We supply prosthetics clinics with demonstration hands, so that patients and therapists can try grips before a fitting. We need a powered left prosthetic hand that stands upright on its own display stand and works there.

1. Volume is about 100 a year. It is a premium product: function and looks come before cost, but we cannot carry heavy up-front tooling.
2. Six powered movements: each of the four fingers bends, the thumb bends, and the thumb swings by at least 85 degrees between the side of the palm and a place facing the fingers.
3. Adult size: at most 210 mm from heel to fingertip, with a palm at most 95 mm wide without the thumb.
4. With its stand: at most 330 mm tall, on a footprint of at most 200 x 115 mm, and at most 1.2 kg with the battery.
5. Every digit pinches with 9 N at its tip. An unloaded finger closes within 0.4 s.
6. A grip holds with the power off. Now and then the hooked fingers must hold 35 kg on a 20 mm handle in that state, with the hand off its stand and held at the wrist. Count this as 2.9 N m at each knuckle.
7. Each digit senses touch at its tip, and the person who holds the hand can feel that it has gripped.
8. It runs from its own 7.4 V battery, recharges by USB-C within 3 hours, and has an on/off button.
9. It takes commands by short-range radio, and by RS-485 through an M8 four-pole connector.
10. The public handles it. Fingertips must take knocks, gripping surfaces must be soft, and splashes must not reach the main electronics.
11. The hand comes off the stand without opening either, and goes back only one way round. The wrist seat has the 50 mm outside diameter of our other wrist rings.

The designer's answer:

**What the joints must bear**

35 kg is 343 N, or 86 N a finger, and the brief counts it as 2.9 N m at each knuckle. That load is static. The 9 N pinch has to be driven. It is hardest on the straight middle finger, whose tip lies 96 mm from the knuckle and 48 mm from the middle joint. The middle joint there turns 1.2 degrees for each knuckle degree, so the knuckle needs 9 x (96 + 1.2 x 48) = 1.4 N m. The thumb's tip lies 62 mm from its bending axis and needs 0.56 N m.

**Holding a grip without power**

Each knuckle could have a straight gear train and a brake. But the motor units already end less than 2 mm above the control board, and a brake would run into it. A worm turns the drive through a right angle and locks by itself, so all six axes get one.

The worm has a single start, module 0.5 and a 6 mm pitch diameter. Its lead angle is 4.8 degrees. The wheel has 26 teeth at 9.5 mm centres. The hook load pushes the worm with 2.9 / 0.0065 = 446 N toward its motor, on to a thrust ball bearing rated at 590 N static. Two sealed ball bearings centre the worm.

A bronze wheel would be easier to cut, but I estimate 1,960 MPa of contact pressure under the hook load, which bronze does not bear. Worm and wheel are therefore hardened steel. A 0.06 mm hollow is lapped into the gripping flanks, so that they touch along a line.

**Motors and torque**

A 12 mm, 8 W brushless motor with a 35:1 gearhead gives 910:1 in all. At 1.3 mN m an ampere and 2 A, the joint gets 0.0026 x 35 x 0.81 x 26 x 0.42 = 0.80 N m. For 0.2 s at 5 A it gets 2.01 N m. That covers the worst pinch, and the worm then holds it. A 25:1 gearhead of the same length would give 1.44 N m and leave next to nothing for friction in the finger. The thumb's bending drive makes its pinch at the rated torque. Its bone is PETG, so the controller holds this drive to 3.5 A, or 1.41 N m.

The thumb's swing only places the thumb. The 46 g thumb, taken at 60 mm, asks for 0.03 N m, so a 6.25:1 gearhead with 0.16 N m is enough.

**Fitting them into a palm**

The fingers are 18.7 mm wide at a 21.3 mm pitch. Four motors stand behind the palm, screwed into housings 12.6 mm wide. The swing motor lies across the heel. The thumb's bending motor sits inside the thumb, because a motor in the palm would have to drive across the swing axis.

**One motor for two finger joints**

A second motor in each finger would exceed the six movements. A cord could couple the joints, but it only pulls. A crossed four-bar moves the middle joint both ways. Its link is three 0.5 mm layers of spring steel, bowed round the worm wheel. Two 1 mm steel plates, dowelled to the wheel and bonded into the inner bone, carry the torque.

**Fingertips that take knocks**

A stiff outer bone would pass every blow to the worm. The outer bone is instead a moulded polyurethane blade with a thin neck. I estimate that the tip gives 2.5 mm at 9 N and 8 mm at 25 N. The inner bones stay stiff for the hook load. Silicone skins, 1.4 mm thick on the inner segments, cover the digits except for the thumb's root and a strip along each gripping side, and a ribbed silicone pad covers most of the palm. Soft polyurethane sheet faces the strips, since glue doesn't hold on silicone.

**Processes for a hundred hands a year**

- Housings, chassis and thumb carrier are milled from 7075. Six hundred small housings a year would not repay casting dies, and the bearing bores need machining anyway. Each worm bore is cut in the solid before the wheel's slot opens it.
- The thumb's core and pad, the covers and the pedestal are printed in PETG. The inner bones are printed in aluminium for the hook load. They are printed on their backs, so that running faces stand upright, and their pivot holes are reamed.
- The outer bones, 400 a year and alike, are moulded. Skins are injected cold round the bones.
- Worms and bushes are turned, wheels are turned and hobbed, pivot pins are headed, and plates and links are laser-cut. The facings are cut from polyurethane sheet and bonded on.

**Sensing, power and leads**

Each digit has one force-sensing strip, pressed by a narrow puck (by two in the thumb), and a coin motor in the palm reports the grip. The 7.4 V, 2.2 Ah pack lies low in the pedestal, which keeps 98 g out of the hand. It gives 6 A, while six motors at their peak could draw nearly 30 A, so the digits tighten one after another.

Power and data rise through the middle of the wrist. The thumb's three leads cross its bending axis and lie in a hairpin under the palm cover. The swing takes up to 12 mm of the 22 mm that the hairpin can give. The thumb's leads and all touch leads enter the electronics room through two potted grommets. Three foam gaskets and the worms' sealed bearings close that room, and the gears outside it drain.

**Wrist and stand**

A 32 mm plug sits in a 50 mm ring. A 3 mm pin in the ring's bore runs in one slot down the plug's side and sets its direction, and one M6 dog-point screw enters a catch in the plug and locks it. The pedestal is a printed octagon on an acrylic plate that glows at its edge, with eight feet close to the rim. A fixed hooked block sits at each end.

**Assembly and service**

Each drive is built and tested alone. A finger is then set on its housing with one knuckle shaft and one ground pin. The modules are screwed to the chassis, followed by the palm cover, thumb, wrist plug and back shell. A hand press takes out a knuckle shaft. The thumb's swing shaft is held by a clip, and the joint pins snap into the outer bone.

**Check against the brief**

The finger drives' slip clutches, the power board's gasket, touch sensing at the fingers' very ends and the clamp fixing called for at the end are still missing from the model below, and they hold up the model's release.

1. Volume: no casting dies are needed, but eight moulds are: two for polyurethane pieces, five for skins and one for the palm pad. Their cost and the hand's are not worked out, and must be before the moulds are ordered.
2. Movements: met, six, with 98 degrees of thumb swing.
3. Hand size: met, 189 mm long with a palm 84.4 mm wide.
4. Whole: met, 298 mm tall and 177 x 102 mm over the end blocks and power module. Mass is estimated at 510 + 550 = 1,060 g.
5. Pinch: to be tested. On paper 1.4 N m is needed against 2.01, which leaves 0.6 N m for friction in the finger. This takes 50,000 rpm as the motor's no-load speed. A motor that gives its 8 W only at that speed yields 0.47 N m rated and 0.47 x 5 / 2 = 1.2 N m at its peak, and the pinch would fail, so the data sheet must rule it out before ordering. Closing takes 96.5 / 330 = 0.29 s at no-load speed; the start-up is to be tested.
6. Hold: the worms' 42% efficiency means a friction angle of 6.5 degrees, above their 4.8-degree lead, so they should lock an ordinary grip; that and the 35 kg are to be tested. The thrust bearing has margin, but one tooth may see about 900 MPa at its root, near its fatigue strength, so this is a load for now and then. In PETG, the middle lugs of the inner bones would come close to their strength at half this torque and could drop the load. The bones are therefore printed in aluminium, at more cost and 36 g more weight. I take its yield as 230 MPa against PETG's 45, which is five times the strength where twice is needed. The bones are to be tested under the load. It acts 2.9 N m / 86 N = 34 mm from the knuckle, past the little finger's middle joint at 30 mm, so it also bears on a polyurethane outer bone, whose strength must be worked out before release.
7. Touch: not met at the fingers' very ends. A sensor lies under the pad of each fingertip and of the thumb; contact elsewhere, even on the last 6 mm of a finger, goes unfelt. Bending the film round the tip would press its layers together, so each finger needs a second sensing pad on a flat at its end, as the thumb has, unless the buyer, who is still to be asked, takes the pad alone. How well the holder feels the coin motor is to be tested.
8. Power: the battery, the USB-C socket and the on/off button are in the pedestal. Charging should take about 2.5 hours at 1 A, to be tested.
9. Commands: both ways are provided. The antenna lies 17 mm from the chassis and 11 mm from the control board, closer than is good, so its range is to be tested. So is protection against static discharge.
10. Handling: soft gripping surfaces are met. The skins and the palm pad are silicone. Firm strips stand 1 mm proud along the fingers' gripping sides, and the thumb's hard pad stands 0.7 mm proud, so both are faced with 0.8 mm polyurethane sheet of 60 Shore A. The strips are not cut back to make room for it, since the fingers' are only 0.7 mm thick where they bridge the links. The touch sensors must be tested through the sheet. In a closed fist the ring and little fingers would meet the palm pad at about 90 and 86 degrees, so the controller stops them at 88 and 84. Knocks and splashes are to be tested. The pedestal's power board has no gasket behind its button and USB-C socket, and needs one. There is no clutch. On a nearly straight middle finger a steady 590 N x 6.5 mm / 154 mm = 25 N takes the thrust bearing to its limit. Visitors can push harder, so each finger drive needs a slip clutch set between 2.9 and 3.8 N m, which has yet to be designed. The aluminium lugs of the middle joints see up to 45 x 2.01 / 1.45 = 62 MPa at peak torque, and their life is untested.
11. Wrist: met. The ring is 50 mm across, and the hand comes off with a hex key. A key pin in the ring's floor, 11 mm from the axis, would stand as far out as the two 7.5 mm screw recesses in the plug's end, and a hand turned by a quarter would also drop on to its seat. The pin therefore stands in the ring's bore, and the plug has one slot down its side. At any other angle the plug's end lands on the pin, with the hand 10.5 mm above its seat.

One more trade-off and one danger remain. The wheels' lapping is bench work on every hand. The stand is light: 10 N on feet 43 mm from the middle tips at about 1.5 N of sideways pull on a fingertip, so someone must steady it while visitors handle the hand. A stand that stays up under visitors' hands is missed. The pedestal needs a fixing for a table clamp, since even 1.2 kg on a 115 mm base would tip at 11.8 x 57.5 / 298 = 2.3 N. Where the clamp takes hold, what pull it must bear, and how the acrylic plate and the printed posts carry that pull must be worked out.

design.py (build123d, millimetres) builds the pieces and their assembly, and ends with product, the parts list, where each made piece names the folder of its shop programs. Its other words: bodies: what moves as one, the first standing still; joins: how the copies of a body hold; joints: a tree, each at 0 in the pose drawn; stops: copies that meet at the end of a range; loops: pins that close a linkage; couples: gears, screws, belts and cables; cables: drawn only; order: each copy with the way it comes from, and how far; show: about six seconds of the product at work; yearly: how many are made in a year; spec: the ratings, loads, sizes and flows of such a product; drives: what moves each axis; tools: tool points with their payload. Part 1 of 4:

FILE: design.py
"""Six-motor prosthetic left hand on its display stand."""
import math
from functools import cache

from build123d import *


CUT, KEEP = Mode.SUBTRACT, Mode.INTERSECT
FAR = 120

# Fits
PIN, PIN_PRESS, PIN_RUN, PIN_GLUED, PIN_CLEAR = 2, 1.98, 2.07, 2.07, 2.1  # the link sleeve's bore closes by 0.012 as it is pressed in, and then runs with 0.06 of play
SHAFT, SHAFT_RUN, SHAFT_PRESS, BONE_PRESS = 2.97, 3, 2.93, 2.95  # the pivot pins, the holes that they slip through, and their seats in the soft outer bones and in the aluminium inner bones
SHAFT_HEAD, HEAD_ROOM, PIN_LEAD = (4.5, 0.8), 0.2, 0.3  # head: diameter, height
PILOT, TAPPING_CLEAR, M3_CLEAR, M3_HEAD_ROOM, M4_CLEAR, M4_HEAD_ROOM = 2.3, 3.3, 3.4, 6, 4.5, 7.5

# Worm drive, alike at all six axes: x along the wheel's shaft, y toward the worm, the motor toward -z
MODULE, TEETH, BACKLASH, PRESSURE_ANGLE = 0.5, 26, 0.01, 20  # hobbed tight: lapping gives the running play
WORM_D, WORM_HALF, WORM_COLLAR, WORM_BEVEL = 6, 4, 4.2, 0.6
LEAD = math.pi * MODULE
LEAD_ANGLE = math.degrees(math.atan(MODULE / WORM_D))
CENTRES = (WORM_D + MODULE * TEETH) / 2
WHEEL_W, WHEEL_LEAD, PLATE_T, DOWEL_R, DOWEL_L = 4, 0.3, 1, 3.6, 5.8
LAPPED, GRIP_FLANK = 0.06, -1  # the hob cuts no throat, so a hollow is lapped into the flanks that take the grip, with a spare worm
HOLLOW_HALF, WORM_PLAY = math.sqrt(WORM_D * LAPPED / math.tan(math.radians(PRESSURE_ANGLE))), 360 * LAPPED / LEAD
# A grip or a hooked load pushes the worm toward its motor, through the lower ball bearing's inner ring and a shim, on to a thrust bearing (590 N static); opening pushes its tip on to a bronze pad.
# That ball bearing is stainless, has two rubbing lip seals and is bedded in non-setting sealant: it shuts the bore above the thrust bearing and the gearhead, and stands 0.6 over the window's sill, so that water runs off it.
BEARING_IN, BEARING_OUT, BEARING_W, BEARING_Z, INNER_RING = 3, 8, 3, 4.8, 4.6
THRUST_W, THRUST_WASHER, THRUST_PAD, END_PLAY = 3.5, 1.1, (7.8, 0.5), 0.04
SHIM, SHIM_T = (3.05, 4.5), 0.2  # chosen from 0.1 to 0.3 to set the end play
BEARING_FOOT, SEAT_END = -BEARING_Z - BEARING_W, 8.5
THRUST_TOP = BEARING_FOOT - SHIM_T
THRUST_FOOT = THRUST_TOP - THRUST_W
JOURNAL, JOURNAL_LEAD = 3.002, 0.3  # k5
WORM_TIP, WORM_END, NOSE_END = SEAT_END - THRUST_PAD[1], -14.5, THRUST_FOOT - END_PLAY
FLAT, FLAT_L, FLAT_PLAY = 1.1, 2.8, 0.04  # the worm's end floats in the gearhead's D socket
BUSH_D, BUSH_SEAT, BUSH_BORE, BUSH_L, BUSH_FLANGE, BUSH_LEAD = 4.52, 4.5, 3.02, 2, (5.5, 0.9), 0.3  # the bore closes by 0.015 as the bush is pressed in
SIDE_PLAY, BUSH_PROUD = 0.1, 0.3  # side load lands on the bushes, which stand proud of the aluminium
MOTOR_D, MOTOR_FACE, MOTOR_L, GEARHEAD_L = 12, -16, 28.5, 11
MOTOR_SEAM, MOTOR_TAIL = MOTOR_FACE - GEARHEAD_L, MOTOR_FACE - MOTOR_L
NOSE_D, NOSE_PITCH, NOSE_L, NOSE_TAPPED, NOSE_DRILLED = 10, 0.5, 3.5, 4.3, 5.1
NOSE_PILOT, NOSE_SEAT, NOSE_PILOT_L = 10.18, 10.2, 1  # centres the gearhead on the bearing bore
OUTPUT_D, OUTPUT_TOP = 5, THRUST_FOOT - 0.4
SPIGOT_D, SPIGOT_L = 10, 1.5
MAGNET_D, MAGNET_L, MAGNET_Z = 4, 1, MOTOR_TAIL - 0.45
ENCODER_D, ENCODER_Z, ENCODER_T, ENCODER_KEY, ENCODER_NOTCH = 11.2, MOTOR_TAIL - 2.7, 0.8, 3, 3.8
GEARHEAD, FAST_GEARHEAD = 35, 6.25

# Drive housings
SLOT = WHEEL_W / 2 + PLATE_T + SIDE_PLAY + BUSH_PROUD
CHEEK, LUG, BLOCK = SLOT - BUSH_PROUD + BUSH_L, SLOT + 0.9, 6.3
NOSE_R, TOWER_FRONT, TOWER_TOP, SILL, WINDOW, WINDOW_FLOOR = 4.6, 4.75, 9.5, -8, 5.4, 7.8
TOWER_FOOT = [(CENTRES + BLOCK, SILL), (CENTRES + CHEEK, SILL + 2.4)]
TAB_Y, TAB_END, TAB_SCREWS = (-2, 3), -29, (-19, -25.5)
TANG_HALF, TANG_Y, TANG_Z, TANG_TAPER, TANG_PLAY = 4, (16.9, 19.3), (-14.5, -33), 0.6, 0.1  # the thumb's bone, behind its motor

# Fingers: origin on the knuckle, z along the finger, the palm side at -y
FINGER_PITCH, KNUCKLE_Z, KNUCKLE_RANGE = 21.3, 93.1, (-1.5, 95)
FIST = {"ring": 88, "little": 84}  # the controller stops these two short of the palm pad
INNER, LONG, SHORT = 38.6, 48.2, 30.2
FINGERS = {"index": (INNER, -1.8), "middle": (LONG, 0.4), "ring": (INNER, 0.9), "little": (SHORT, 2.2)}  # inner length, fan angle
FINGER_W, FINGER_FRONT, FINGER_BACK, FINGER_R, SKIN = 18.7, -7.5, 9, 7, 1.4
ROOT_R, SPINE_PROUD, INNER_SPINE, OUTER_SPINE, FACING_T = 7, 1, 4.25, 3.4, 0.8
JOINT_Y = -3  # the middle joint lies toward the palm side
GROUND_LINK, GROUND_ANGLE, ROCKER, ROCKER_ANGLE = 9.5, 215, 9.1, -64.5  # crossed four-bar
LINK_T, LINK_LAYERS, LINK_EYE, LINK_W, LINK_BOW, LINK_SLOT = 0.5, 3, 2.25, 2.6, 8.6, 0.95
PLATE_R, TONGUE_FRONT, TONGUE_END = 5.4, -1.8, 17.5
SLEEVE_D, SLEEVE_L, SPACER_D, SPACER_BORE = 3.02, 2 * (SLOT - SIDE_PLAY), 4.2, 2.95
SPACER_L = (SLEEVE_L - LINK_LAYERS * LINK_T) / 2
TAIL, TAIL_R, JOINT_LUG, JOINT_LUG_R, FLAP_R, JOINT_PLAY = 2.8, 3, 5.55, 4.5, 4.5, 0.25
POCKET_TOP = JOINT_LUG_R + 1.4
JOINT_BUSH_D, JOINT_BUSH_SEAT, JOINT_BUSH_FLANGE = 3.94, 4, (5, 0.4)  # bonded with epoxy, since a press would close its bore
JOINT_BUSH_L = JOINT_LUG - JOINT_BUSH_FLANGE[1] - TAIL - JOINT_PLAY
STOP_Z, STOP_GAP = -1.3, 0.5  # flat faces behind the middle joint take a push on the back-bent finger
KNUCKLE_SEAT, JOINT_SEAT, ROCKER_HEAD, GROUND_HEAD = FINGER_W / 2 - SKIN, 6.7, (4, 0.5), (3, 0.4)
ROCKER_SEAT, TAIL_SLOT = TAIL - ROCKER_HEAD[1], LINK_SLOT + 0.05
PIN_NECK, JOINT_BEAD, ROCKER_BEAD = 2.4, (-0.6, 0.6), (TAIL_SLOT, ROCKER_SEAT)  # a bead in each pin hole of the soft outer bone snaps into its pin's neck
ROOT_GAP, LUG_GAP = CHEEK + BUSH_FLANGE[1] + JOINT_PLAY, LUG + GROUND_HEAD[1] + JOINT_PLAY
ROOT_GAP_END, ROOT_FLATS = 6.5, (-3.5, 5)
LEAD_TUNNEL = ((5.7, -0.2, 6), (2, -5, 17.4))  # takes the touch lead out of the gears, to the far side of the housing's cheek
TIP_STRAIGHT, TIP_BEND_R, TIP_BEND, TIP_RUN, TIP_DEPTH = 12, 50, 22, 5.5, 13  # the outer segment's curve
SPINE_START, SPINE_WRAP, SENSOR_START, SENSOR_DEPTH, SENSOR_T, SENSOR_HALF, SENSOR_ROOM = 4.7, 56, 22, 0.8, 0.3, 3.2, 0.5
PUCK_HALF, PUCK_T, PUCK_MARGIN, THUMB_PUCK = 1.6, 0.3, 2, 4.5  # a puck presses a sensor inside its spacer rim
# The outer bone is a blade of polyurethane, 60 Shore D, whose neck bends any way and springs back: the fingertip gives 2.5 mm in a 9 N pinch, and 8 mm before a push loads the drive to its rating
OUTER_ROOT, BLADE_BACK, BLADE_TIP_R = 8.5, [(6, 8), (10.5, 3.8, 3), (19, 3.8, 4), (25, 8.6, 4)], 4  # back: run from the joint, depth under the palm side, radius
TOUCH_GROOVE = (1, 1.7)  # half width, depth

# Thumb: origin on the flexion axis, x toward the rotation axis, y to the rear
THUMB_AXIS, THUMB_OFFSET, THUMB_Z, THUMB_TURN, THUMB_LEAN = (-20.6, -20), 17, 33, 12, 21.5
ROTATION_RANGE, FLEXION_RANGE = (-4, 94), (-47, 45)
ROTATION_Z, ROTATION_CHEEKS, ROTATION_SLOT, ROTATION_NOSE = 27.4, (-10.9, 8.9), (-4.5, 3.1), 6.3
ROTATION_SCREWS, ROTATION_TAPPED, FLANGE_ROOM, FLANGE_SUNK = (-8, 6.4), 6.5, 6.5, BUSH_FLANGE[1] - BUSH_PROUD
CARRIER_HALF, CARRIER_WEB, EAR_T, FIN_T = 5.2, (7.3, 9.7), 2.75, 2
FORK_PLAY = 0.12  # the widest wheel goes into the narrowest fork, and is bonded on its dowels there
CLIP = (1.9, 4.5, 0.5)  # E-clip DIN 6799: groove, outside, thickness
THUMB_SKIN, THUMB_SOCKET, CORE_END, CORE_SCREW, CORE_BOSS = 1.1, 12.5, -8.2, (1.3, -11.2), 6
SOCKET_RELIEF, PLUG_ROOM, LEAD_GROOVE = (0.6, -36), 2.4, 2.8  # relief: depth, start; groove: half width
THUMB_ROWS = [  # height, outer edge, inner edge, half depth, corner radius
    (-6, -20.2, 6, 10, 7.5), (0, -23, 3.5, 10, 7.5), (7, -26.2, -1, 10, 7.5), (14, -29.4, -6.4, 10, 7.5), (20, -31.8, -9.2, 10, 7.5),
    (27, -33.2, -11.9, 10, 7.5), (34, -34.1, -12.9, 10, 7.5), (41, -33.9, -13.4, 9.6, 7.4), (47, -31.9, -14.6, 8, 6.6),
    (51.5, -30.9, -16.4, 6.1, 5.3), (54.2, -29.9, -18.8, 4.2, 3.7), (55.5, -28.3, -21.3, 2.4, 2), (55.9, -26.8, -23.2, 1.1, 0.8)]
THUMB_SEAM = ((-4.5, 17.5), (-14.5, 4.5))
THUMB_PAD, THUMB_PAD_HALF, THUMB_PAD_PROUD = ((-14.8, 34), (-17.7, 49), (-26, 52.6)), 4.3, 0.7  # its seat: a flat on the inner edge and one over the crown
PAD_LUG_R, PAD_LUG_L, PAD_LUG_ANGLE, PAD_PLAY = 2.3, 4.6, 37, 0.1
PAD_PIN, PAD_PIN_L, PAD_EYE = (-21.6, 48.2), 10, PIN + 2 * PAD_PLAY  # a cross pin holds the pad by two lugs, with the play that it needs to press its sensor
ROOT_OUTLINE = [(-5.6, -20.3, 3), (7.6, -20.3, 2), (6.6, -10.8, 5), (-12.6, 9.6, 8.5), (-25, 1, 6)]
ROOT_HALF, ROOT_POCKET, ROOT_EDGE = 10.5, 8.1, 1.8
CORE_FLAT = ROOT_POCKET - 0.15  # the core's sides under the root cover; the leads' groove is as deep, and lies open there

# Palm: origin under the heel, on the knuckles' plane
PALM_HALF, PALM_TOP, PALM_CORNER = 42.2, 84.8, 10.5
RIM_Y, BACK_Y, BACK_CROWN, BACK_R, SHELL_WALL = -9.5, 18.6, 2, 10, 1.8  # depths
ROOM_HALF, ROOM_FLOOR, ROOM_CORNER, ROOM_PLAY = 38.8, 4.2, 6.2, 0.2
RIM_NOTCH, HOOD_HALF, HOOD_FRONT, HOOD_TOP = (-20.4, 10.5), 7, 9.6, 12
CHASSIS_Y, CHASSIS_TOP, RAIL_Y, RAIL_TOP, FOOT_Y, FOOT_X, BOSS_D = (-4.2, -1.2), 83.2, 3, 13, 7.5, (7, 17), 6
GROMMETS, GROMMET, GROMMET_LIP = [(-22, 39.8), (22, 39.8)], (10, 5), 0.6  # the only ways through the chassis, potted round the leads
COVER_SCREWS = [(-20.6, 59.7), (-20.6, 47.6), (-20.6, 9.6), (-34.2, 8.8)]
PAD_SCREWS = [(20.6, 59.7), (34.2, 8.8)]  # hold the cover from behind, under the pad
SHELL_SCREWS = [(-21, 72), (21, 72), (-27.4, 8.8), (27.4, 8.8)]
BOARD_SCREWS = [(x * 32.5, z) for z in (17, 40.7) for x in (-1, 1)]
BOARD_HALF, BOARD_Z, BOARD_T, BOARD_NOTCH = 37.5, (14, 43.2), 1.6, (22, 8, 5.2)  # notch: place, width, depth
# Sockets on the control board
CHANNEL_X = {"index": -30.5, "thumb flexion": -18.3, "middle": -6.1, "ring": 6.1, "thumb rotation": 18.3, "little": 30.5}
PHASE_ROW, WRIST_ROW, LOW_ROW, HIGH_ROW = 28.5, 19, 21.7, 40.8
ENCODER_AT = {"index": (-12.6, HIGH_ROW), "thumb flexion": (-11.4, LOW_ROW), "middle": (-4.2, HIGH_ROW), "ring": (4.2, HIGH_ROW), "thumb rotation": (11.4, LOW_ROW), "little": (12.6, HIGH_ROW)}
RADIO_PLUG = (-18, 16.6)
# The radio lies in a seat in the back shell's crown, its antenna 17 from the chassis and 11 from the control board
RADIO_HALF, RADIO_Z, RADIO_Y, RADIO_T, RADIO_SOCKET_Z = 8, (11.5, 31.5), 18.8, 0.8, 15.3
TOUCH_X = {"index": -30.2, "thumb flexion": -24.4, "middle": -18.6, "ring": 18.6, "little": 24.4, "buzzer": 30.2}
GASKET_T, GASKET_W, GASKET_GAP, REBATE, GASKET_GRIP, COMB_GRIP = 2.4, 1.6, 0.8, 0.8, 0.3, 0.5  # foam, squeezed by a third, and cut over size to press on the shell
COVER_WALL, STRIP_Y, STRIP_FACET, COVER_TOP_Y, COVER_SEAT_Y = 1.6, -10.5, 67.5, -9, -7
CREASE, HEEL_MID, HEEL_END = (-20.4, 38.5), (-18.9, 21), (-12, 4.4)  # the cover's face under the pad
PAD_T, PAD_X, PAD_Z, PAD_SCOOP = 2.4, (-17.6, 41.8), (4.8, 83), ((-17.6, 48), (-13, 29), (-16.2, 8))
PAD_CORNERS, PAD_EDGE = (8, 2.5), 1.5
RIBS, RIB_TOP, RIB_PITCH, RIB_X, RIB_W, RIB_H = 5, 76, 6.95, (-14.6, 38.2), 4, 1.1
PAD_STUDS, STUD_D = [(-12, 75), (9, 75), (32, 75), (-12, 60), (33, 60), (-11, 44), (33, 44), (33, 22), (-10, 11), (7, 11), (25, 11)], 4
STUD_HEAD, STUD_CONE, STUD_TAIL = 5.2, 2, (2, 2.5)  # each stud is pulled in by its tail
BUZZER_AT = (0, 70)
LOOP_AT, LOOP_R, LOOP_Z, LOOP_NOTCH = (4, -12.2), 4.7, 38.4, ((-16, -11), -17, 2.2)  # the thumb's leads under the heel; their notch: x, front, half height

# Wrist
WRIST_Y, PLUG_D, PLUG_L, FLANGE_D, WRIST_SCREW_X = 3, 32, 14, 38, 11
FLANGE_Z, FLANGE_FLAT, FLAT_FLOOR = -0.8, 14.4, -1.1  # the flange alone seats on the socket; the back shell slides on over its flats
NECK_BACK, NECK_R, NECK_Z, NECK_PLAY = 6.5, 3, 0.7, 0.3  # behind the screws the flange is stepped down, which leaves an upright neck for the wrist gasket
WRIST_GASKET_W = 1.3  # as squeezed
CONTACT_D, CONTACT_FLANGE, CONTACT_L = 10, (12, 1), 8
SOCKET_D, SOCKET_SCREW_R, SOCKET_TAPPED = 50, 20.5, 9  # prosthetic wrist ring, 50 mm
LOCK_Z, LOCK_THREAD, CATCH_D, CATCH_DEPTH = -8.5, 6, 4.6, 2.6
KEY_Z, KEY_TIP, KEY_D, KEY_L, KEY_PRESS, KEY_SLOT, KEY_MOUTH, KEY_FLOOR = -5, 13.8, 3, 10, 2.98, 3.2, 5.6, 13.4  # tip and slot floor: distances from the wrist's axis
COLLAR_H, COLLAR_TOP, COLLAR_MID, COLLAR_FOOT, COLLAR_SCREW_R = 19.5, 55, 59.4, 62, 28

# Stand: origin on the floor, x along its length
STAND_TURN, COLLAR_OFFSET, STAND_WALL = 39, 25, 2.4
FOOT_H, LIGHT_T, BODY_H, CAP_H, LID_T = 3, 5, 56, 22, 3.5
BODY, CAP = (156, 96, 22), (140, 89, 16.5)  # length, width, corner cut
BODY_Z = FOOT_H + LIGHT_T
CAP_Z = BODY_Z + BODY_H
LID_Z = CAP_Z + CAP_H
HAND_Z = LID_Z + LID_T + COLLAR_H
CAP_NEST, LID_SCREW_Z, LID_LUG_X, LID_SEAT_X = 1, LID_Z - 5.2, 64.4, 66.2
POSTS = [(x * 50, y * 42.5) for x in (-1, 1) for y in (-1, 1)]
CAP_POSTS = [(x * 42, y * 38.6) for x in (-1, 1) for y in (-1, 1)]
FEET = [(x * along, y * across) for along, across in ((40, 43), (72, 20)) for x in (-1, 1) for y in (-1, 1)]  # at the very edge, against tipping
LATCH_W, LATCH_SEAT, LATCH_SCREW_Y, LATCH_SCREW_Z = 25, 1, 6, 43
LATCH_SIDE = [(-LATCH_SEAT, 34), (10.7, 34), (10.7, 73, 0.8), (3.9, 73, 2.6), (3.9, 68.4, 1), (6, 67.2), (6, 63.6), (3, 63.2, 0.8), (3, 53.4), (-LATCH_SEAT, 53.4)]
PORT_W, PORT_H, PORT_DEPTH, PORT_Z = 26, 16, 5, 36.5
BATTERY, BATTERY_X, CRADLE_SCREW_Y = (70, 37, 19), -25, 24.5
STRIP = (80, 8, 1.5)
FOAM_T, FOAM_FITTED = 1.5, 1  # pads under the battery and the button

# Power module in the rear wall: x along it, z out of the wall
MODULE_Z, LID_OVAL, LID_DOME, MODULE_EAR_X, MODULE_EAR_D, MODULE_H = 36, (69.6, 33.4), (64, 30), 35.5, 6.4, 4
TRAY, TRAY_CORNER, TRAY_WALL, TRAY_RIM, TRAY_DEPTH = (55, 26), 5.5, 1.4, 1.2, 13
MOUND_H, USB_H, PIPE_D = 1.2, 7.5, 2.8
POWER_BOARD_Z = MODULE_H + MOUND_H - USB_H - BOARD_T  # the socket's mouth lies flush with its mound
BATTERY_PLUG, HAND_PLUG, LIGHT_PLUG, THERMISTOR_PLUG = (0.5, 5), (-12, 5), (-8, -5.8), (3, -5.8)
SWITCH_H, SWITCH_TRAVEL = 2.5, 0.25
USB_X, BUTTON_X, BUTTON_D, LAMP_X, POWER_SCREWS = 19, -11, 10, -20.5, [(12, 7.8), (12, -7.8)]
MOUND = ((19, 13.4), (13.4, 7.8))  # at its foot and its top
LAMP_GROOVE, LABEL, EAR_SEAT = [(-16.4, 7), (-19.2, 3.6), (-19.9, 2.2)], ((-3.6, 1.4), 10.5), (4.6, 1.5)


def polar(radius, angle):
    return radius * math.cos(math.radians(angle)), radius * math.sin(math.radians(angle))


def both(half):
    return -half, half


def joint_at(length):
    """The middle joint's (y, z), seen from the knuckle."""
    return JOINT_Y, math.sqrt(length**2 - JOINT_Y**2)


GROUND_PIN, ROCKER_PIN = polar(GROUND_LINK, GROUND_ANGLE), polar(ROCKER, ROCKER_ANGLE)
JOINT_NECK, ROCKER_NECK = [x - JOINT_SEAT for x in JOINT_BEAD], [x - ROCKER_SEAT for x in ROCKER_BEAD]
THUMB_DRIVE = Plane((0, 0, 0), x_dir=(0, -1, 0), z_dir=(math.sin(math.radians(THUMB_LEAN)), 0, -math.cos(math.radians(THUMB_LEAN)))).location


def in_thumb(y, z):
    """A point of the flexion drive's side view, in the thumb's."""
    point = (THUMB_DRIVE * Pos(0, y, z)).position
    return point.X, point.Z


# ---------------------------------------------------------------- sketches and features


def figure(corners=(), discs=(), at=(0, 0)):
    """An outline through corners (u, v) or (u, v, radius), joined with discs (u, v, radius)."""
    with BuildSketch() as sketch:
        if corners:
            Polygon(*[corner[:2] for corner in corners], align=None)
            for u, v, radius in (corner for corner in corners if len(corner) == 3):
                fillet(sketch.vertices().sort_by_distance((u, v, 0))[0], radius)
        for u, v, radius in discs:
            with Locations((u, v)):
                Circle(radius)
    return Pos(*at) * sketch.sketch


def panel(u, v, radius=0):
    """A rectangle between the bounds u and v."""
    return figure([(a, b, radius)[: 3 if radius else 2] for a, b in ((u[0], v[0]), (u[1], v[0]), (u[1], v[1]), (u[0], v[1]))])


def oval(length, width, at=(0, 0), turn=0):
    with BuildSketch() as sketch:
        SlotOverall(length, width, rotation=turn)
    return Pos(*at) * sketch.sketch


def path(*stops):
    """A closed outline of lines and arcs: a stop is a point, or (through, to) for an arc."""
    with BuildSketch() as sketch:
        with BuildLine():
            here = stops[0]
            for stop in (*stops[1:], stops[0]):
                if isinstance(stop[0], tuple):
                    ThreePointArc(here, *stop)
                    here = stop[1]
                elif math.dist(here, stop) > 1e-6:
                    Line(here, stop)
                    here = stop
        make_face()
    return sketch.sketch


def prism(sketch, axis, span, mode=Mode.ADD):
    """Extrudes a sketch over a span of the axis; its (u, v) are (y, z) along X, (x, z) along Y and (x, y) along Z."""
    start, end = sorted(span)
    plane, way = {"X": (Plane.YZ.offset(start), (1, 0, 0)), "Y": (Plane.XZ.offset(-start), (0, 1, 0)), "Z": (Plane.XY.offset(start), (0, 0, 1))}[axis]
    return extrude(plane * sketch, end - start, dir=way, mode=mode)


def block(x, y, z, mode=Mode.ADD):
    prism(panel(x, y), "Z", z, mode)


def rods(diameter, axis, places, span, mode=Mode.ADD):
    prism(figure(discs=[(u, v, diameter / 2) for u, v in places]), axis, span, mode)


def holes(diameter, axis, places, span=both(FAR)):
    rods(diameter, axis, places, span, CUT)


def turned(profile, mode=Mode.ADD, at=Location()):
    """Revolves a profile of (radius, z) about the z axis of a place."""
    sketch = figure(profile) if isinstance(profile, list) else profile
    revolve(at * (Plane.XZ * sketch), Axis.Z.located(at), mode=mode)


def sleeve(bore, outside, span, lead=0.0):
    """The profile of a tube or rod, with a lead-in at both ends."""
    low, high = sorted(span)
    rim = [(outside / 2 - lead, low), (outside / 2, low + lead), (outside / 2, high - lead), (outside / 2 - lead, high)] if lead else [(outside / 2, low), (outside / 2, high)]
    return [(bore / 2, low), *rim, (bore / 2, high)]


def facing(origin, way):
    return Plane(origin, z_dir=way).location


def countersink(thread, at):
    """Clearance hole and seat of an ISO 10642 screw whose head lies at the origin of a place."""
    head, shank = 1.12 * thread, thread / 2 + 0.1
    turned([(0, 0), (head, 0), (shank, shank - head), (shank, -3.2), (0, -3.2)], CUT, at)


def evenly(rows, count):
    """Rows at even steps on smooth curves that never overshoot the given ones."""
    steps = [math.hypot(b[0] - a[0], max(abs(v - u) for u, v in zip(a[1:4], b[1:4]))) for a, b in zip(rows, rows[1:])]
    rates = [[(v - u) / h for u, v in zip(a, b)] for a, b, h in zip(rows, rows[1:], steps)]
    slopes = [rates[0], *([2 * p * q / (p + q) if p * q > 0 else 0 for p, q in zip(a, b)] for a, b in zip(rates, rates[1:])), rates[-1]]
    out = []
    for i in range(count):
        s, k = i * sum(steps) / (count - 1), 0
        while k < len(steps) - 1 and s > steps[k]:
            s, k = s - steps[k], k + 1
        t, h = s / steps[k], steps[k]
        out.append([(1 + 2 * t) * (1 - t) ** 2 * a + t * (1 - t) ** 2 * h * p + t * t * (3 - 2 * t) * b + t * t * (t - 1) * h * q for a, b, p, q in zip(rows[k], rows[k + 1], slopes[k], slopes[k + 1])])
    return out


# ---------------------------------------------------------------- worm drive


def make_worm():
    """A flat on its long journal takes the gearhead's torque."""
    root, tip, r, collar = WORM_D / 2 - 1.25 * MODULE, WORM_D / 2 + MODULE, JOURNAL / 2, WORM_COLLAR / 2
    half = lambda end: [(0, end), (r - JOURNAL_LEAD, end), (r, end - JOURNAL_LEAD), (r, BEARING_Z), (collar, BEARING_Z), (collar, WORM_HALF), (tip - WORM_BEVEL, WORM_HALF), (tip, WORM_HALF - WORM_BEVEL)]
    gap = lambda r: LEAD / 4 + (r - WORM_D / 2) * math.tan(math.radians(PRESSURE_ANGLE))
    groove = Plane.XZ * figure([(root, -gap(root)), (tip + 0.1, -gap(tip + 0.1)), (tip + 0.1, gap(tip + 0.1)), (root, gap(root))])
    one_turn = Solid.sweep(groove.face(), Wire([Edge.make_helix(LEAD, LEAD, WORM_D / 2)]), is_frenet=True)
    with BuildPart() as worm:
        turned([*half(WORM_TIP), *[(r, -z) for r, z in reversed(half(-WORM_END))]], at=Rot(0, 0, 45))
        for turn in range(-3, 3):
            add(Pos(0, 0, turn * LEAD) * one_turn, mode=CUT)
        block((FLAT, FAR), both(FAR), (-FAR, WORM_END + FLAT_L), CUT)
    return worm.part


def make_thrust_pad():
    with BuildPart() as pad:
        rods(THRUST_PAD[0], "Z", [(0, 0)], (0, THRUST_PAD[1]))
    return pad.part


def worm_contact(reach, side, off):
    """Where a flank of the worm touches the wheel, so far from the worm's axis along the centres and so far off the wheel's middle: a radius, and an angle from the tooth's middle."""
    pitch, r, rise, flank = MODULE * TEETH / 2, math.hypot(reach, off), LEAD / math.tau, math.tan(math.radians(PRESSURE_ANGLE))
    along = side * ((LEAD - BACKLASH) / 4 - LAPPED * (side == GRIP_FLANK) + (r - WORM_D / 2) * flank) + rise * math.atan2(off, reach)
    x = CENTRES - reach
    y = (x - pitch) / (side * flank * reach / r - rise * off / r**2)
    return math.hypot(x, y), math.degrees(math.atan2(y, x) - (y - along) / pitch)


def wheel_twist(off):
    return math.degrees(off * math.tan(math.radians(LEAD_ANGLE)) / (MODULE * TEETH / 2))


def wheel_outline(off):
    """The teeth so far off the wheel's middle, with a tooth on +x: one flank as the worm generates it there, the other a plain involute."""
    pitch = MODULE * TEETH / 2
    root, tip = pitch - 1.25 * MODULE, pitch + MODULE

    def flank(side):
        across, twist = (off, 0) if side == GRIP_FLANK else (0, wheel_twist(off))
        crest = math.sqrt((WORM_D / 2 + MODULE) ** 2 - across**2)
        contacts = [(r, angle + twist) for r, angle in (worm_contact(crest - step / 1000, side, across) for step in range(1000))]
        foot, head = contacts[0], min(contacts, key=lambda contact: abs(contact[0] - tip))
        waist = min(contacts, key=lambda contact: abs(contact[0] - (foot[0] + tip) / 2))
        return (root, foot[1]), foot, waist, (tip, head[1])

    stops, flanks = [], [flank(side) for side in (-1, 1)]
    for tooth in range(TEETH):
        up, down = ([polar(r, tooth * 360 / TEETH + angle) for r, angle in points] for points in flanks)
        stops += [up[0], up[1], (up[2], up[3]), down[3], (down[2], down[1]), down[0]]
    return path(*stops)


def make_worm_wheel():
    """The flanks that take the grip are hollow, so that the worm bears along a line; at the mesh they face the motor."""
    half = WHEEL_W / 2
    beyond = half - HOLLOW_HALF
    sections = {side: Pos(0, 0, side * HOLLOW_HALF) * wheel_outline(side * HOLLOW_HALF) for side in (-1, 0, 1)}
    with BuildPart() as wheel:
        loft(list(sections.values()))
        for side in (-1, 1):
            loft([sections[side], Pos(0, 0, side * beyond) * Rot(0, 0, wheel_twist(side * beyond)) * sections[side]], ruled=True)
        turned([(0, -half), (SHAFT_RUN / 2 + WHEEL_LEAD, -half), (SHAFT_RUN / 2, WHEEL_LEAD - half), (SHAFT_RUN / 2, half - WHEEL_LEAD), (SHAFT_RUN / 2 + WHEEL_LEAD, half), (0, half)], CUT)
        holes(PIN_GLUED, "Z", [(-DOWEL_R, 0), (DOWEL_R, 0)])
    return wheel.part


def make_flanged_bush(bore, outside, length, flange):
    """Goes in along -z until its flange stops at z = 0."""
    r, (rim, thickness) = outside / 2, flange
    with BuildPart() as bush:
        turned([(bore / 2, -length), (r - BUSH_LEAD / 2, -length), (r, BUSH_LEAD - length), (r, 0), (rim / 2, 0), (rim / 2, thickness), (bore / 2, thickness)])
    return bush.part


def make_bush():
    return make_flanged_bush(BUSH_BORE, BUSH_D, BUSH_L, BUSH_FLANGE)


def make_headed_pin(diameter, length, head, neck=None):
    """Goes in along -z by its tapered end, until its head stops at z = 0. A neck is a span of z."""
    r, (rim, height) = diameter / 2, head
    with BuildPart() as pin:
        turned([(0, -length), (r - PIN_LEAD, -length), (r, PIN_LEAD - length), (r, 0), (rim / 2, 0), (rim / 2, height), (0, height)])
        if neck:
            turned(sleeve(PIN_NECK, rim, neck), CUT)
    return pin.part


def make_encoder_cap():
    """Holds the encoder board off the motor's tail; the phase lead leaves by its notch. It is bonded on when the motor is screwed home, so that the notch faces the lead's way."""
    bore, key_end = SPIGOT_D / 2 + 0.05, ENCODER_Z - 0.5
    with BuildPart() as cap:
        turned([(bore, MOTOR_TAIL + SPIGOT_L), (MOTOR_D / 2, MOTOR_TAIL + SPIGOT_L), (MOTOR_D / 2, ENCODER_Z), (MOTOR_D / 2 - 0.2, key_end), (bore, key_end)])
        for side in (-1, 1):
            block((side * ENCODER_KEY / 2, side * FAR), both(FAR), (ENCODER_Z, -FAR), CUT)
        block((-FAR, 0), both(ENCODER_NOTCH / 2), (MOTOR_TAIL, -FAR), CUT)
    return cap.part


def encoder_outline():
    """Two notches take the cap's keys, and the leads turn back through the third."""
    with BuildSketch() as sketch:
        Circle(ENCODER_D / 2)
        with PolarLocations(MOTOR_D / 2, 3, 90, 270):
            RectangleRounded(2.8, ENCODER_NOTCH, 0.6, mode=CUT)
    return sketch.sketch


def make_encoder_board():
    with BuildPart() as board:
        prism(encoder_outline(), "Z", (0, ENCODER_T))
    return board.part


def worm_seats(slot):
    """Cuts what all three housings share: the wheel's slot, its window to the worm, the blind bearing bore, the gearhead's thread and pilot, and the bush seats."""
    prism(panel(slot, (SILL, FAR), 1.5), "Y", (-FAR, TOWER_FRONT), CUT)
    prism(panel(slot, both(WINDOW), 1.5), "Y", (0, WINDOW_FLOOR), CUT)
    for diameter, end in ((NOSE_SEAT, MOTOR_FACE + NOSE_PILOT_L + 0.1), (NOSE_D, MOTOR_FACE + NOSE_TAPPED), (NOSE_D - NOSE_PITCH, MOTOR_FACE + NOSE_DRILLED), (BEARING_OUT, SEAT_END)):
        holes(diameter, "Z", [(0, CENTRES)], (MOTOR_FACE, end))
    holes(BUSH_SEAT, "X", [(0, 0)])


def round_back(half, front):
    """A plan that is square in front and round about the worm."""
    return path((half, front), (half, CENTRES), ((0, CENTRES + half), (-half, CENTRES)), (-half, front))


def make_knuckle_housing():
    back = CENTRES + CHEEK
    with BuildPart() as housing:
        prism(figure([(-NOSE_R, SILL), *TOWER_FOOT, (back, TOWER_TOP, 1), (TOWER_FRONT, TOWER_TOP), (TOWER_FRONT, NOSE_R, 1.6), (0, NOSE_R), (-NOSE_R, 0)], [(0, 0, NOSE_R)]), "X", both(CHEEK))
        prism(figure([(0, SILL), (0, 0), (-NOSE_R, -1.2), (GROUND_PIN[0] - 2.4, -3.9, 2), (GROUND_PIN[0] - 2.4, SILL, 2)]), "X", both(LUG))
        prism(round_back(BLOCK, TAB_Y[0]), "Z", (MOTOR_FACE, SILL))
        block(both(BLOCK), TAB_Y, (TAB_END, MOTOR_FACE))
        worm_seats(both(SLOT))
        block(both(SLOT), (-FAR, TAB_Y[0]), both(FAR), CUT)
        holes(PIN_PRESS, "X", [GROUND_PIN])
        holes(2.5, "Y", [(0, z) for z in TAB_SCREWS], TAB_Y)
    return housing.part


def tang_plan():
    """The flexion housing's boss, drawn out to its tang."""
    x, y = polar(BLOCK, 20)
    side = [(x, CENTRES + y), (TANG_HALF, TANG_Y[0]), (TANG_HALF, TANG_Y[1])]
    return figure([*side, *[(-x, y) for x, y in reversed(side)]], [(0, CENTRES, BLOCK)])


def web_line(y, short=0.0):
    """Where the carrier's web lies in the flexion drive's side view, with the thumb stretched out."""
    slope = math.radians(90 - THUMB_LEAN + FLEXION_RANGE[0])
    return y, CARRIER_WEB[0] / math.cos(slope) + y * math.tan(slope) - short


def make_flexion_housing():
    """Its tang carries the thumb's core past the motor, and the bevel on its tower stops against the carrier."""
    back, front = CENTRES + CHEEK, CORE_SCREW[0] - 2.6
    with BuildPart() as housing:
        prism(tang_plan(), "Z", (TANG_Z[1], SILL))
        block(both(FAR), (-FAR, TANG_Y[0]), (-FAR, MOTOR_FACE), CUT)
        prism(figure([TOWER_FOOT[0], (TANG_Y[1], TANG_Z[0]), (TANG_Y[1] - TANG_TAPER, TANG_Z[1]), (FAR, TANG_Z[1]), (FAR, SILL)]), "X", both(FAR), CUT)
        tower = [(back, TOWER_TOP, 1.8), web_line(TOWER_FRONT + 2), web_line(TOWER_FRONT), (TOWER_FRONT, NOSE_R, 1.6)]
        prism(figure([polar(NOSE_R, 200), (front, SILL - 1), (front, MOTOR_FACE + 2, 1), (front + 2, MOTOR_FACE), (CENTRES, MOTOR_FACE), (CENTRES, SILL), *TOWER_FOOT, *tower, (0, NOSE_R)], [(0, 0, NOSE_R)]), "X", both(CHEEK))
        worm_seats(both(SLOT))
        holes(2.5, "X", [CORE_SCREW])
    return housing.part


def make_rotation_housing():
    """The front of its tower is the carrier's stop."""
    back, nose, slope = CENTRES + BLOCK, ROTATION_NOSE, math.radians(THUMB_TURN + ROTATION_RANGE[0])
    stop = lambda z: (CARRIER_HALF / math.cos(slope) - z * math.tan(slope), z)
    with BuildPart() as housing:
        prism(figure([(0, -nose), (back, -nose), (back, TOWER_TOP), stop(TOWER_TOP), (*stop(nose), 1.55), (0, nose)], [(0, 0, nose)]), "X", ROTATION_CHEEKS)
        block(both(BLOCK), (CENTRES - BLOCK, back), (MOTOR_FACE, -nose))
        worm_seats(ROTATION_SLOT)
        for x, inward in zip(ROTATION_CHEEKS, (1, -1)):
            holes(FLANGE_ROOM, "X", [(0, 0)], (x, x + inward * FLANGE_SUNK))
        holes(2.5, "Y", [(x, 0) for x in ROTATION_SCREWS], (back - ROTATION_TAPPED, back))
    return housing.part


# ---------------------------------------------------------------- fingers


def finger_section(inset=0, front=FINGER_FRONT, depth=FINGER_BACK - FINGER_FRONT):
    radius = min(FINGER_R, 0.46 * depth)
    return panel(both(FINGER_W / 2 - inset), (front + inset, front + depth - inset), radius - inset)


def tongue_back(z):
    """The back edge of a drive plate: it lies flat on the housing's tower when the finger is open."""
    angle = math.radians(KNUCKLE_RANGE[0])
    return TOWER_FRONT / math.cos(angle) + z * math.tan(angle)


def make_drive_plate():
    """Carries the wheel's torque into the bone, and is the finger's open stop; x lies along the finger."""
    with BuildPart() as plate:
        prism(figure([(0, -tongue_back(0)), (TONGUE_END, -tongue_back(TONGUE_END), 1), (TONGUE_END, -TONGUE_FRONT, 1), (0, -TONGUE_FRONT)], [(0, 0, PLATE_R)]), "Z", (0, PLATE_T))
        holes(SHAFT_RUN, "Z", [(0, 0)])
        holes(PIN_PRESS, "Z", [(-DOWEL_R, 0), (DOWEL_R, 0)])
    return plate.part


def link_ends(length):
    y, z = joint_at(length)
    return GROUND_PIN, (y + ROCKER_PIN[0], z + ROCKER_PIN[1])


def make_link(length):
    """One layer of the crossing link, bowed round the worm wheel."""
    ground, rocker = link_ends(length)
    leave = math.degrees(math.atan2(rocker[1], rocker[0]) + math.acos(LINK_BOW / math.hypot(*rocker)))
    across = polar(LINK_W / 2, leave)
    arc = lambda side, angles: [polar(LINK_BOW + side * LINK_W / 2, a) for a in angles]
    sweep_angles = (GROUND_ANGLE, (GROUND_ANGLE + leave) / 2, leave)
    outer, inner = arc(1, sweep_angles), arc(-1, sweep_angles[::-1])
    with BuildPart() as link:
        prism(path(outer[0], tuple(outer[1:]), (rocker[0] + across[0], rocker[1] + across[1]), (rocker[0] - across[0], rocker[1] - across[1]), inner[0], tuple(inner[1:])), "Z", (0, LINK_T))
        rods(2 * LINK_EYE, "Z", [ground, rocker], (0, LINK_T))
        holes(SHAFT_RUN, "Z", [ground, rocker])
    return link.part


def make_spring_link():
    return make_link(INNER)


def make_long_link():
    return make_link(LONG)


def make_short_link():
    return make_link(SHORT)


def make_link_sleeve():
    """The link's layers and its spacer are pressed on to it, so that the link is fitted as one piece."""
    return make_flanged_bush(PIN_RUN, SLEEVE_D, SLEEVE_L - SPACER_L, (SPACER_D, SPACER_L))


def make_link_spacer():
    with BuildPart() as spacer:
        turned(sleeve(SPACER_BORE, SPACER_D, (0, SPACER_L)))
    return spacer.part


def make_joint_bush():
    return make_flanged_bush(SHAFT_RUN, JOINT_BUSH_D, JOINT_BUSH_L, JOINT_BUSH_FLANGE)


def make_knuckle_shaft():
    """Slips through bushes, plates and wheel; only the printed bone grips it, so that a hand press takes the finger off."""
    return make_headed_pin(SHAFT, 2 * KNUCKLE_SEAT, SHAFT_HEAD)


def make_ground_pin():
    return make_headed_pin(PIN, 2 * LUG, GROUND_HEAD)


def make_rocker_pin():
    return make_headed_pin(SHAFT, ROCKER_SEAT + TAIL, ROCKER_HEAD, ROCKER_NECK)


def make_joint_pin():
    return make_headed_pin(SHAFT, 2 * JOINT_SEAT, SHAFT_HEAD, JOINT_NECK)


def spine_top(length):
    return max(joint_at(length)[1] - 18.5, 15.5)


def slot_top(length):
    """Where the link's slot stops being open to the front."""
    return max(4 + length / 3, 15.4)


def inner_blank(length, inset):
    """The inner segment between its two rounded ends."""
    joint = joint_at(length)
    prism(finger_section(inset), "Z", (-ROOT_R, joint[1]))
    if inset:
        spine_end = spine_top(length)
        prism(figure([(FINGER_FRONT + 2, 9), (FINGER_FRONT - SPINE_PROUD, 13), (FINGER_FRONT - SPINE_PROUD, spine_end), (FINGER_FRONT + 2, spine_end + 5), (0, spine_end + 5), (0, 9)]), "X", both(INNER_SPINE))
    else:
        block(both(INNER_SPINE), (-FAR, 0), both(FAR), CUT)
    prism(path((FINGER_BACK + 1, 0), polar(ROOT_R, -50), (polar(ROOT_R, -120), polar(ROOT_R, 190)), (FINGER_FRONT - 1, 5), (-FAR, 5), (-FAR, -FAR), (FAR, -FAR)), "X", both(FAR), CUT)
    prism(figure([(-8, FAR), (-8, -10.4), (-0.9, -5.2), (0, STOP_Z - STOP_GAP), (FAR, STOP_Z - STOP_GAP), (FAR, FAR)], [(0, 0, FLAP_R + 0.4)], joint), "X", both(FAR), CUT)


def inner_reliefs(length):
    """Room for the knuckle housing and for the swing of the outer segment's tail."""
    swing = ROCKER + TAIL_R + 0.3
    corner = polar(swing, -38)
    prism(figure([(-FAR, -FAR), (FAR, -FAR), (FAR, TOWER_TOP + 0.5), (TOWER_FRONT - 0.4, TOWER_TOP + 0.5), (TOWER_FRONT - 0.4, 0), (-FAR, 0)]), "X", both(CHEEK + JOINT_PLAY), CUT)
    block(both(ROOT_GAP), both(FAR), (-FAR, ROOT_GAP_END), CUT)
    prism(figure([(-FAR, 0), (FAR, 0), (FAR, 7.4), (-1.2, 7.4), (-2.1, 11.2), (-FAR, 11.2)]), "X", both(LUG_GAP), CUT)
    prism(Pos(*joint_at(length)) * path((-8, 0), (-8, -swing), (0, -swing), (polar(swing, -64), corner), (FAR, corner[1]), (FAR, 0)), "X", both(TAIL + JOINT_PLAY), CUT)


def root_flats():
    """Blunts the edges of the bone's two root cheeks; the skin fills them out."""
    for y, away in zip(ROOT_FLATS, both(FAR)):
        block(both(FAR), (y, away), (-FAR, ROOT_GAP_END), CUT)


@cache
def make_bone(length):
    joint, stop, slot_end = joint_at(length), STOP_Z - STOP_GAP, TONGUE_END + 0.4
    with BuildPart() as bone:
        inner_blank(length, SKIN)
        for side in (-1, 1):
            prism(figure([(-3, -9), (FLAP_R + 1, -9), (FLAP_R + 1, stop), (JOINT_LUG_R, stop), (JOINT_LUG_R, 0), (-3, 0)], [(0, 0, JOINT_LUG_R)], joint), "X", (side * (TAIL + JOINT_PLAY), side * JOINT_LUG))
            prism(figure([(TONGUE_FRONT - 0.1, 0), (tongue_back(0) + 0.1, 0), (tongue_back(slot_end) + 0.1, slot_end), (TONGUE_FRONT - 0.1, slot_end)]), "X", (side * (WHEEL_W / 2 - 0.1), side * (WHEEL_W / 2 + PLATE_T + 0.1)), CUT)
            holes(JOINT_BUSH_FLANGE[0] + HEAD_ROOM, "X", [joint], (side * (JOINT_LUG - JOINT_BUSH_FLANGE[1]), side * FAR))
        inner_reliefs(length)
        root_flats()
        bridge, ramp = slot_top(length), length / 8 - 2.4  # the link's slot ends under the spine's bridge
        prism(figure([(-FAR, 0), (-FAR, bridge), (-7.8, bridge), (-7, bridge + ramp), (-7, FAR), (5, FAR), (5, 0)]), "X", both(LINK_SLOT), CUT)
        block(both(TAIL + JOINT_PLAY), (-FAR, -6.3), (spine_top(length) + 1.6, FAR), CUT)
        block((0, TAIL + JOINT_PLAY), (-6.3, -3.6), (LEAD_TUNNEL[1][2] - 4, FAR), CUT)  # way of the touch lead
        start, end = (Vector(point) for point in LEAD_TUNNEL)
        turned(sleeve(0, 1.6, (0, (end - start).length)), CUT, facing(start, end - start))
        holes(BONE_PRESS, "X", [(0, 0)])
        holes(JOINT_BUSH_SEAT, "X", [joint])
    return bone.part


def pin_ways():
    """Holes in a skin for a pin's head and, opposite, for the drift that takes it out"""
    holes(SHAFT_HEAD[0] + HEAD_ROOM, "X", [(0, 0)], (0, FAR))
    holes(SHAFT_RUN + 0.5, "X", [(0, 0)])


@cache
def make_skin(length):
    with BuildPart() as skin:
        inner_blank(length, 0)
        with BuildPart(mode=CUT):
            prism(finger_section(SKIN), "Z", both(FAR))
            root_flats()
        inner_reliefs(length)
        prism(panel((-FAR, 0), (-9, 0)).moved(Pos(*joint_at(length))), "X", both(JOINT_LUG), CUT)
        pin_ways()
    return skin.part


def make_inner_bone():
    return make_bone(INNER)


def make_long_bone():
    return make_bone(LONG)


def make_short_bone():
    return make_bone(SHORT)


def make_inner_skin():
    return make_skin(INNER)


def make_long_skin():
    return make_skin(LONG)


def make_short_skin():
    return make_skin(SHORT)


@cache
def make_facing(length):
    """Soft polyurethane sheet on the inner segment's strip; it leaves the link's slot open."""
    front, end = FINGER_FRONT - SPINE_PROUD, spine_top(length)
    with BuildPart() as sheet:
        prism(figure([(front, 13), (front, end), (front + 0.9, end + 1.5), (front + 0.9 - FACING_T, end + 1.5), (front - FACING_T, end), (front - FACING_T, 13)]), "X", both(INNER_SPINE))
        block(both(LINK_SLOT), both(FAR), (0, slot_top(length)), CUT)
    return sheet.part


def make_inner_facing():
    return make_facing(INNER)


def make_long_facing():
    return make_facing(LONG)


def make_short_facing():
    return make_facing(SHORT)


TIP_FRONT = FINGER_FRONT - JOINT_Y
TIP_ARC = TIP_BEND_R * math.radians(TIP_BEND)
TIP_LENGTH = TIP_STRAIGHT + TIP_ARC + TIP_RUN
TIP_R = 0.46 * TIP_DEPTH
TIP_CENTRE = TIP_LENGTH + FINGER_W / 2 - TIP_R

def tip_station(run):
    """The place on the outer segment's palm side, so far from its joint."""
    bent = min(max(run - TIP_STRAIGHT, 0), TIP_ARC)
    angle = math.degrees(bent / TIP_BEND_R)
    return Pos(0, TIP_FRONT - TIP_BEND_R, TIP_STRAIGHT) * Rot(angle, 0, 0) * Pos(0, TIP_BEND_R, run - TIP_STRAIGHT - bent)


@cache
def outer_form():
    """The outer segment: it curves toward the palm, thins, and ends in a half round."""
    full, first, count = FINGER_BACK - FINGER_FRONT, -6, 10
    with BuildPart() as form:
        sections = []
        for k in range(count):
            run = first + (TIP_LENGTH - first) * k / (count - 1)
            t = max(run, 0) / TIP_LENGTH
            sections.append(tip_station(run) * finger_section(0, 0, full + (TIP_DEPTH - full) * t * t * (3 - 2 * t)))
        loft(sections)
        half = split(finger_section(0, 0, TIP_DEPTH), Plane.YZ, Keep.BOTTOM, mode=Mode.PRIVATE)
        revolve(tip_station(TIP_LENGTH) * half, Axis.Y.located(tip_station(TIP_LENGTH)), 180)
    return form.part


def side_view(place):
    return place.position.Y, place.position.Z


def in_tip(run, depth):
    """A point of the outer segment's side view, so far from its joint and under its palm side."""
    return side_view(tip_station(run) * Pos(0, depth, 0))


def spine_band(near, deep, start=SPINE_START, end=TIP_CENTRE, wrap=0):
    """A side view of the strip between two depths under the outer segment's palm side; it may wrap on round the tip."""
    bend = max(start, TIP_STRAIGHT), min(end, TIP_STRAIGHT + TIP_ARC)

    def line(depth):
        along = [in_tip(run, depth) for run in (start, bend[0], sum(bend) / 2, bend[1], end)]
        return along + [side_view(tip_station(end) * Pos(0, TIP_R, 0) * Rot(-angle, 0, 0) * Pos(0, depth - TIP_R, 0)) for angle in (wrap / 2, wrap)]

    a, b = line(near), line(deep)
    tip = [(a[5], a[6]), b[6], (b[5], b[4])] if wrap else [b[4]]
    return path(a[0], a[1], (a[2], a[3]), a[4], *tip, b[3], (b[2], b[1]), b[0])


@cache
def outer_core():
    """The outer bone's root, which is as wide as the joint, and its blade, which is as wide as the spine."""
    back = [(*in_tip(run, depth), *radius) for run, depth, *radius in BLADE_BACK]
    front = [in_tip(run, 3) for run in (TIP_CENTRE, *[row[0] for row in reversed(BLADE_BACK)])]
    with BuildPart() as core:
        prism(finger_section(SKIN, TIP_FRONT), "Z", (-FLAP_R - 1, OUTER_ROOT))
        prism(spine_band(0, 3.5, 0, wrap=SPINE_WRAP + 2), "X", both(OUTER_SPINE + 0.05))
        prism(figure([*back, in_tip(TIP_CENTRE, TIP_R + BLADE_TIP_R), *front], [(*in_tip(TIP_CENTRE, TIP_R), BLADE_TIP_R)]), "X", both(OUTER_SPINE + 0.05))
    return core.part


def outer_reliefs():
    """Rounds the outer segment's root, and cuts the pockets for the inner bone's lugs and the spine's channel."""
    prism(path((FAR, STOP_Z), (math.sqrt(FLAP_R**2 - STOP_Z**2), STOP_Z), (polar(FLAP_R, -100), polar(FLAP_R, 195)), (TIP_FRONT - 0.5, 1.5), (-FAR, 1.5), (-FAR, -FAR), (FAR, -FAR)), "X", both(FAR), CUT)
    prism(figure([(-FAR, -FAR), (FAR, -FAR), (FAR, STOP_Z), (JOINT_LUG_R + 1, STOP_Z), (JOINT_LUG_R + 0.4, 2), (1.8, JOINT_LUG_R + 0.4), (-8, POCKET_TOP), (-FAR, POCKET_TOP)]), "X", both(JOINT_LUG + JOINT_PLAY), CUT)
    prism(spine_band(-3, SENSOR_DEPTH, 0, wrap=SPINE_WRAP + 2), "X", both(OUTER_SPINE + 0.05), CUT)


@cache
def make_outer_bone():
    heel = -TIP_FRONT + 0.8
    with BuildPart() as bone:
        add(outer_core())
        outer_reliefs()
        tail = [(-heel, SPINE_START - 0.2), (-heel, -3.2, 3), *[(ROCKER_PIN[0] + y, ROCKER_PIN[1] + z) for y, z in (polar(TAIL_R, -130), polar(TAIL_R, -16))], (8.6, STOP_Z), (8.6, 6), (TIP_FRONT + SENSOR_DEPTH, 6), (TIP_FRONT + SENSOR_DEPTH, SPINE_START - 0.2)]
        prism(figure(tail, [(*ROCKER_PIN, TAIL_R)]), "X", both(TAIL))
        prism(figure([(-FAR, -FAR), (FAR, -FAR), (FAR, -3.4), (0.6, -3.4), (-2.9, -1.2), (-2.9, SPINE_START + 1), (-FAR, SPINE_START + 1)]), "X", both(TAIL_SLOT), CUT)
        prism(spine_band(-1, TOUCH_GROOVE[1], end=SENSOR_START), "X", both(TOUCH_GROOVE[0]), CUT)  # the touch lead lies loose along the neck
        for place, bead in (((0, 0), JOINT_BEAD), (ROCKER_PIN, ROCKER_BEAD)):
            holes(PIN_NECK, "X", [place])
            for span in zip(bead, both(FAR)):
                holes(SHAFT_PRESS, "X", [place], span)
        holes(SHAFT_HEAD[0] + HEAD_ROOM, "X", [(0, 0)], (JOINT_SEAT, FAR))
        holes(ROCKER_HEAD[0] + HEAD_ROOM, "X", [ROCKER_PIN], (ROCKER_SEAT, FAR))
    return bone.part


@cache
def make_outer_skin():
    with BuildPart() as skin:
        add(outer_form())
        add(outer_core(), mode=CUT)
        outer_reliefs()
        pin_ways()
    return skin.part


def make_finger_spine():
    """The white strip is welded to the bone along its neck and round its tip. Between these it bridges the touch sensor, and its narrow puck only rests on the film."""
    film = SENSOR_DEPTH - SENSOR_T
    with BuildPart() as spine:
        prism(spine_band(-SPINE_PROUD, SENSOR_DEPTH, wrap=SPINE_WRAP), "X", both(OUTER_SPINE))
        fillet(spine.edges().filter_by(Axis.X).sort_by(Axis.Z)[-1], 0.7)
        prism(spine_band(film - PUCK_T, SENSOR_DEPTH + 1, SENSOR_START - SENSOR_ROOM), "X", both(FAR), CUT)
        prism(spine_band(film - PUCK_T - 0.2, film, SENSOR_START + PUCK_MARGIN, TIP_CENTRE - PUCK_MARGIN), "X", both(PUCK_HALF))
    return spine.part


@cache
def make_tip_facing():
    """Soft polyurethane sheet on the white strip; it stops short of the strip's rounded end."""
    with BuildPart() as sheet:
        prism(spine_band(-SPINE_PROUD - FACING_T, -SPINE_PROUD, wrap=SPINE_WRAP - 7), "X", both(OUTER_SPINE))
    return sheet.part


def make_touch_strip():
    """It lies between the bone's neck and the tip's round, either of which would press its films together."""
    with BuildPart() as strip:
        prism(spine_band(SENSOR_DEPTH - SENSOR_T, SENSOR_DEPTH, SENSOR_START, TIP_CENTRE - SENSOR_ROOM), "X", both(SENSOR_HALF))
    return strip.part


# ---------------------------------------------------------------- thumb

EARS = [ROTATION_Z - THUMB_Z + x + side * (BUSH_PROUD + SIDE_PLAY) for x, side in zip(ROTATION_CHEEKS, (-1, 1))]
FIN_TOP, FORK_GAP = ROTATION_Z - THUMB_Z - WHEEL_W / 2, WHEEL_W + FORK_PLAY
CARRIER_Z = (EARS[0] - EAR_T, EARS[1] + EAR_T)
GROOVE_Z = (CARRIER_Z[0] - CLIP[2] - 0.2, CARRIER_Z[0] - 0.15)
SHAFT_END, FLEXION_SEAT = GROOVE_Z[0] - 0.8, CHEEK + BUSH_FLANGE[1]


def make_thumb_carrier():
    """Two ears carry the rotation shaft and a fin its wheel; a fork holds the flexion wheel."""
    low, high = CARRIER_Z
    with BuildPart() as carrier:
        prism(path((CARRIER_WEB[0], -CARRIER_HALF), (THUMB_OFFSET, -CARRIER_HALF), ((THUMB_OFFSET + CARRIER_HALF, 0), (THUMB_OFFSET, CARRIER_HALF)), (CARRIER_WEB[0], CARRIER_HALF)), "Z", (low, high))
        for span in ((EARS[0], FIN_TOP - FIN_T), (FIN_TOP, EARS[1])):
            block((CARRIER_WEB[1], FAR), both(FAR), span, CUT)
        prism(figure([(0, -PLATE_R), (CARRIER_WEB[0], -PLATE_R), (CARRIER_WEB[0], high), (5.5, PLATE_R), (0, PLATE_R)], [(0, 0, PLATE_R)]), "Y", both(WHEEL_W / 2 + PLATE_T))
        block((-FAR, CARRIER_WEB[0]), both(FORK_GAP / 2), both(FAR), CUT)
        holes(SHAFT_RUN, "Y", [(0, 0)])
        holes(PIN_PRESS, "Y", [(-DOWEL_R, 0), (DOWEL_R, 0)])
        holes(SHAFT_RUN, "Z", [(THUMB_OFFSET, 0)])
        holes(SHAFT_HEAD[0] + HEAD_ROOM, "Z", [(THUMB_OFFSET, 0)], (high - SHAFT_HEAD[1], high))
        dowels = [(THUMB_OFFSET + side * DOWEL_R, 0) for side in (-1, 1)]
        holes(PIN_PRESS, "Z", dowels, (FIN_TOP - FIN_T, FIN_TOP))
        holes(PIN_CLEAR, "Z", dowels, (low, EARS[0]))
    return carrier.part


def make_rotation_shaft():
    """A slip fit, held by a clip: the thumb comes off without a press."""
    r, groove, head, top = SHAFT / 2, CLIP[0] / 2, SHAFT_HEAD[0] / 2, CARRIER_Z[1]
    neck = [(r, GROOVE_Z[0]), (groove, GROOVE_Z[0]), (groove, GROOVE_Z[1]), (r, GROOVE_Z[1])]
    with BuildPart() as shaft:
        turned([(0, SHAFT_END), (r - PIN_LEAD, SHAFT_END), (r, SHAFT_END + PIN_LEAD), *neck, (r, top - SHAFT_HEAD[1]), (head, top - SHAFT_HEAD[1]), (head, top), (0, top)])
    return shaft.part


def make_flexion_shaft():
    """A slip fit; the core's front plate closes over its head."""
    return make_headed_pin(SHAFT, 2 * FLEXION_SEAT, SHAFT_HEAD)


@cache
def thumb_form(inset):
    rows = THUMB_ROWS if not inset else [(z - inset * max(z - 45, 0) / 11, *rest) for z, *rest in THUMB_ROWS[:-1]]
    with BuildPart() as form:
        loft([Pos(0, 0, z) * panel((outer + inset, inner - inset), both(half - inset), radius - inset) for z, outer, inner, half, radius in evenly(rows, 24)])
    return form.part
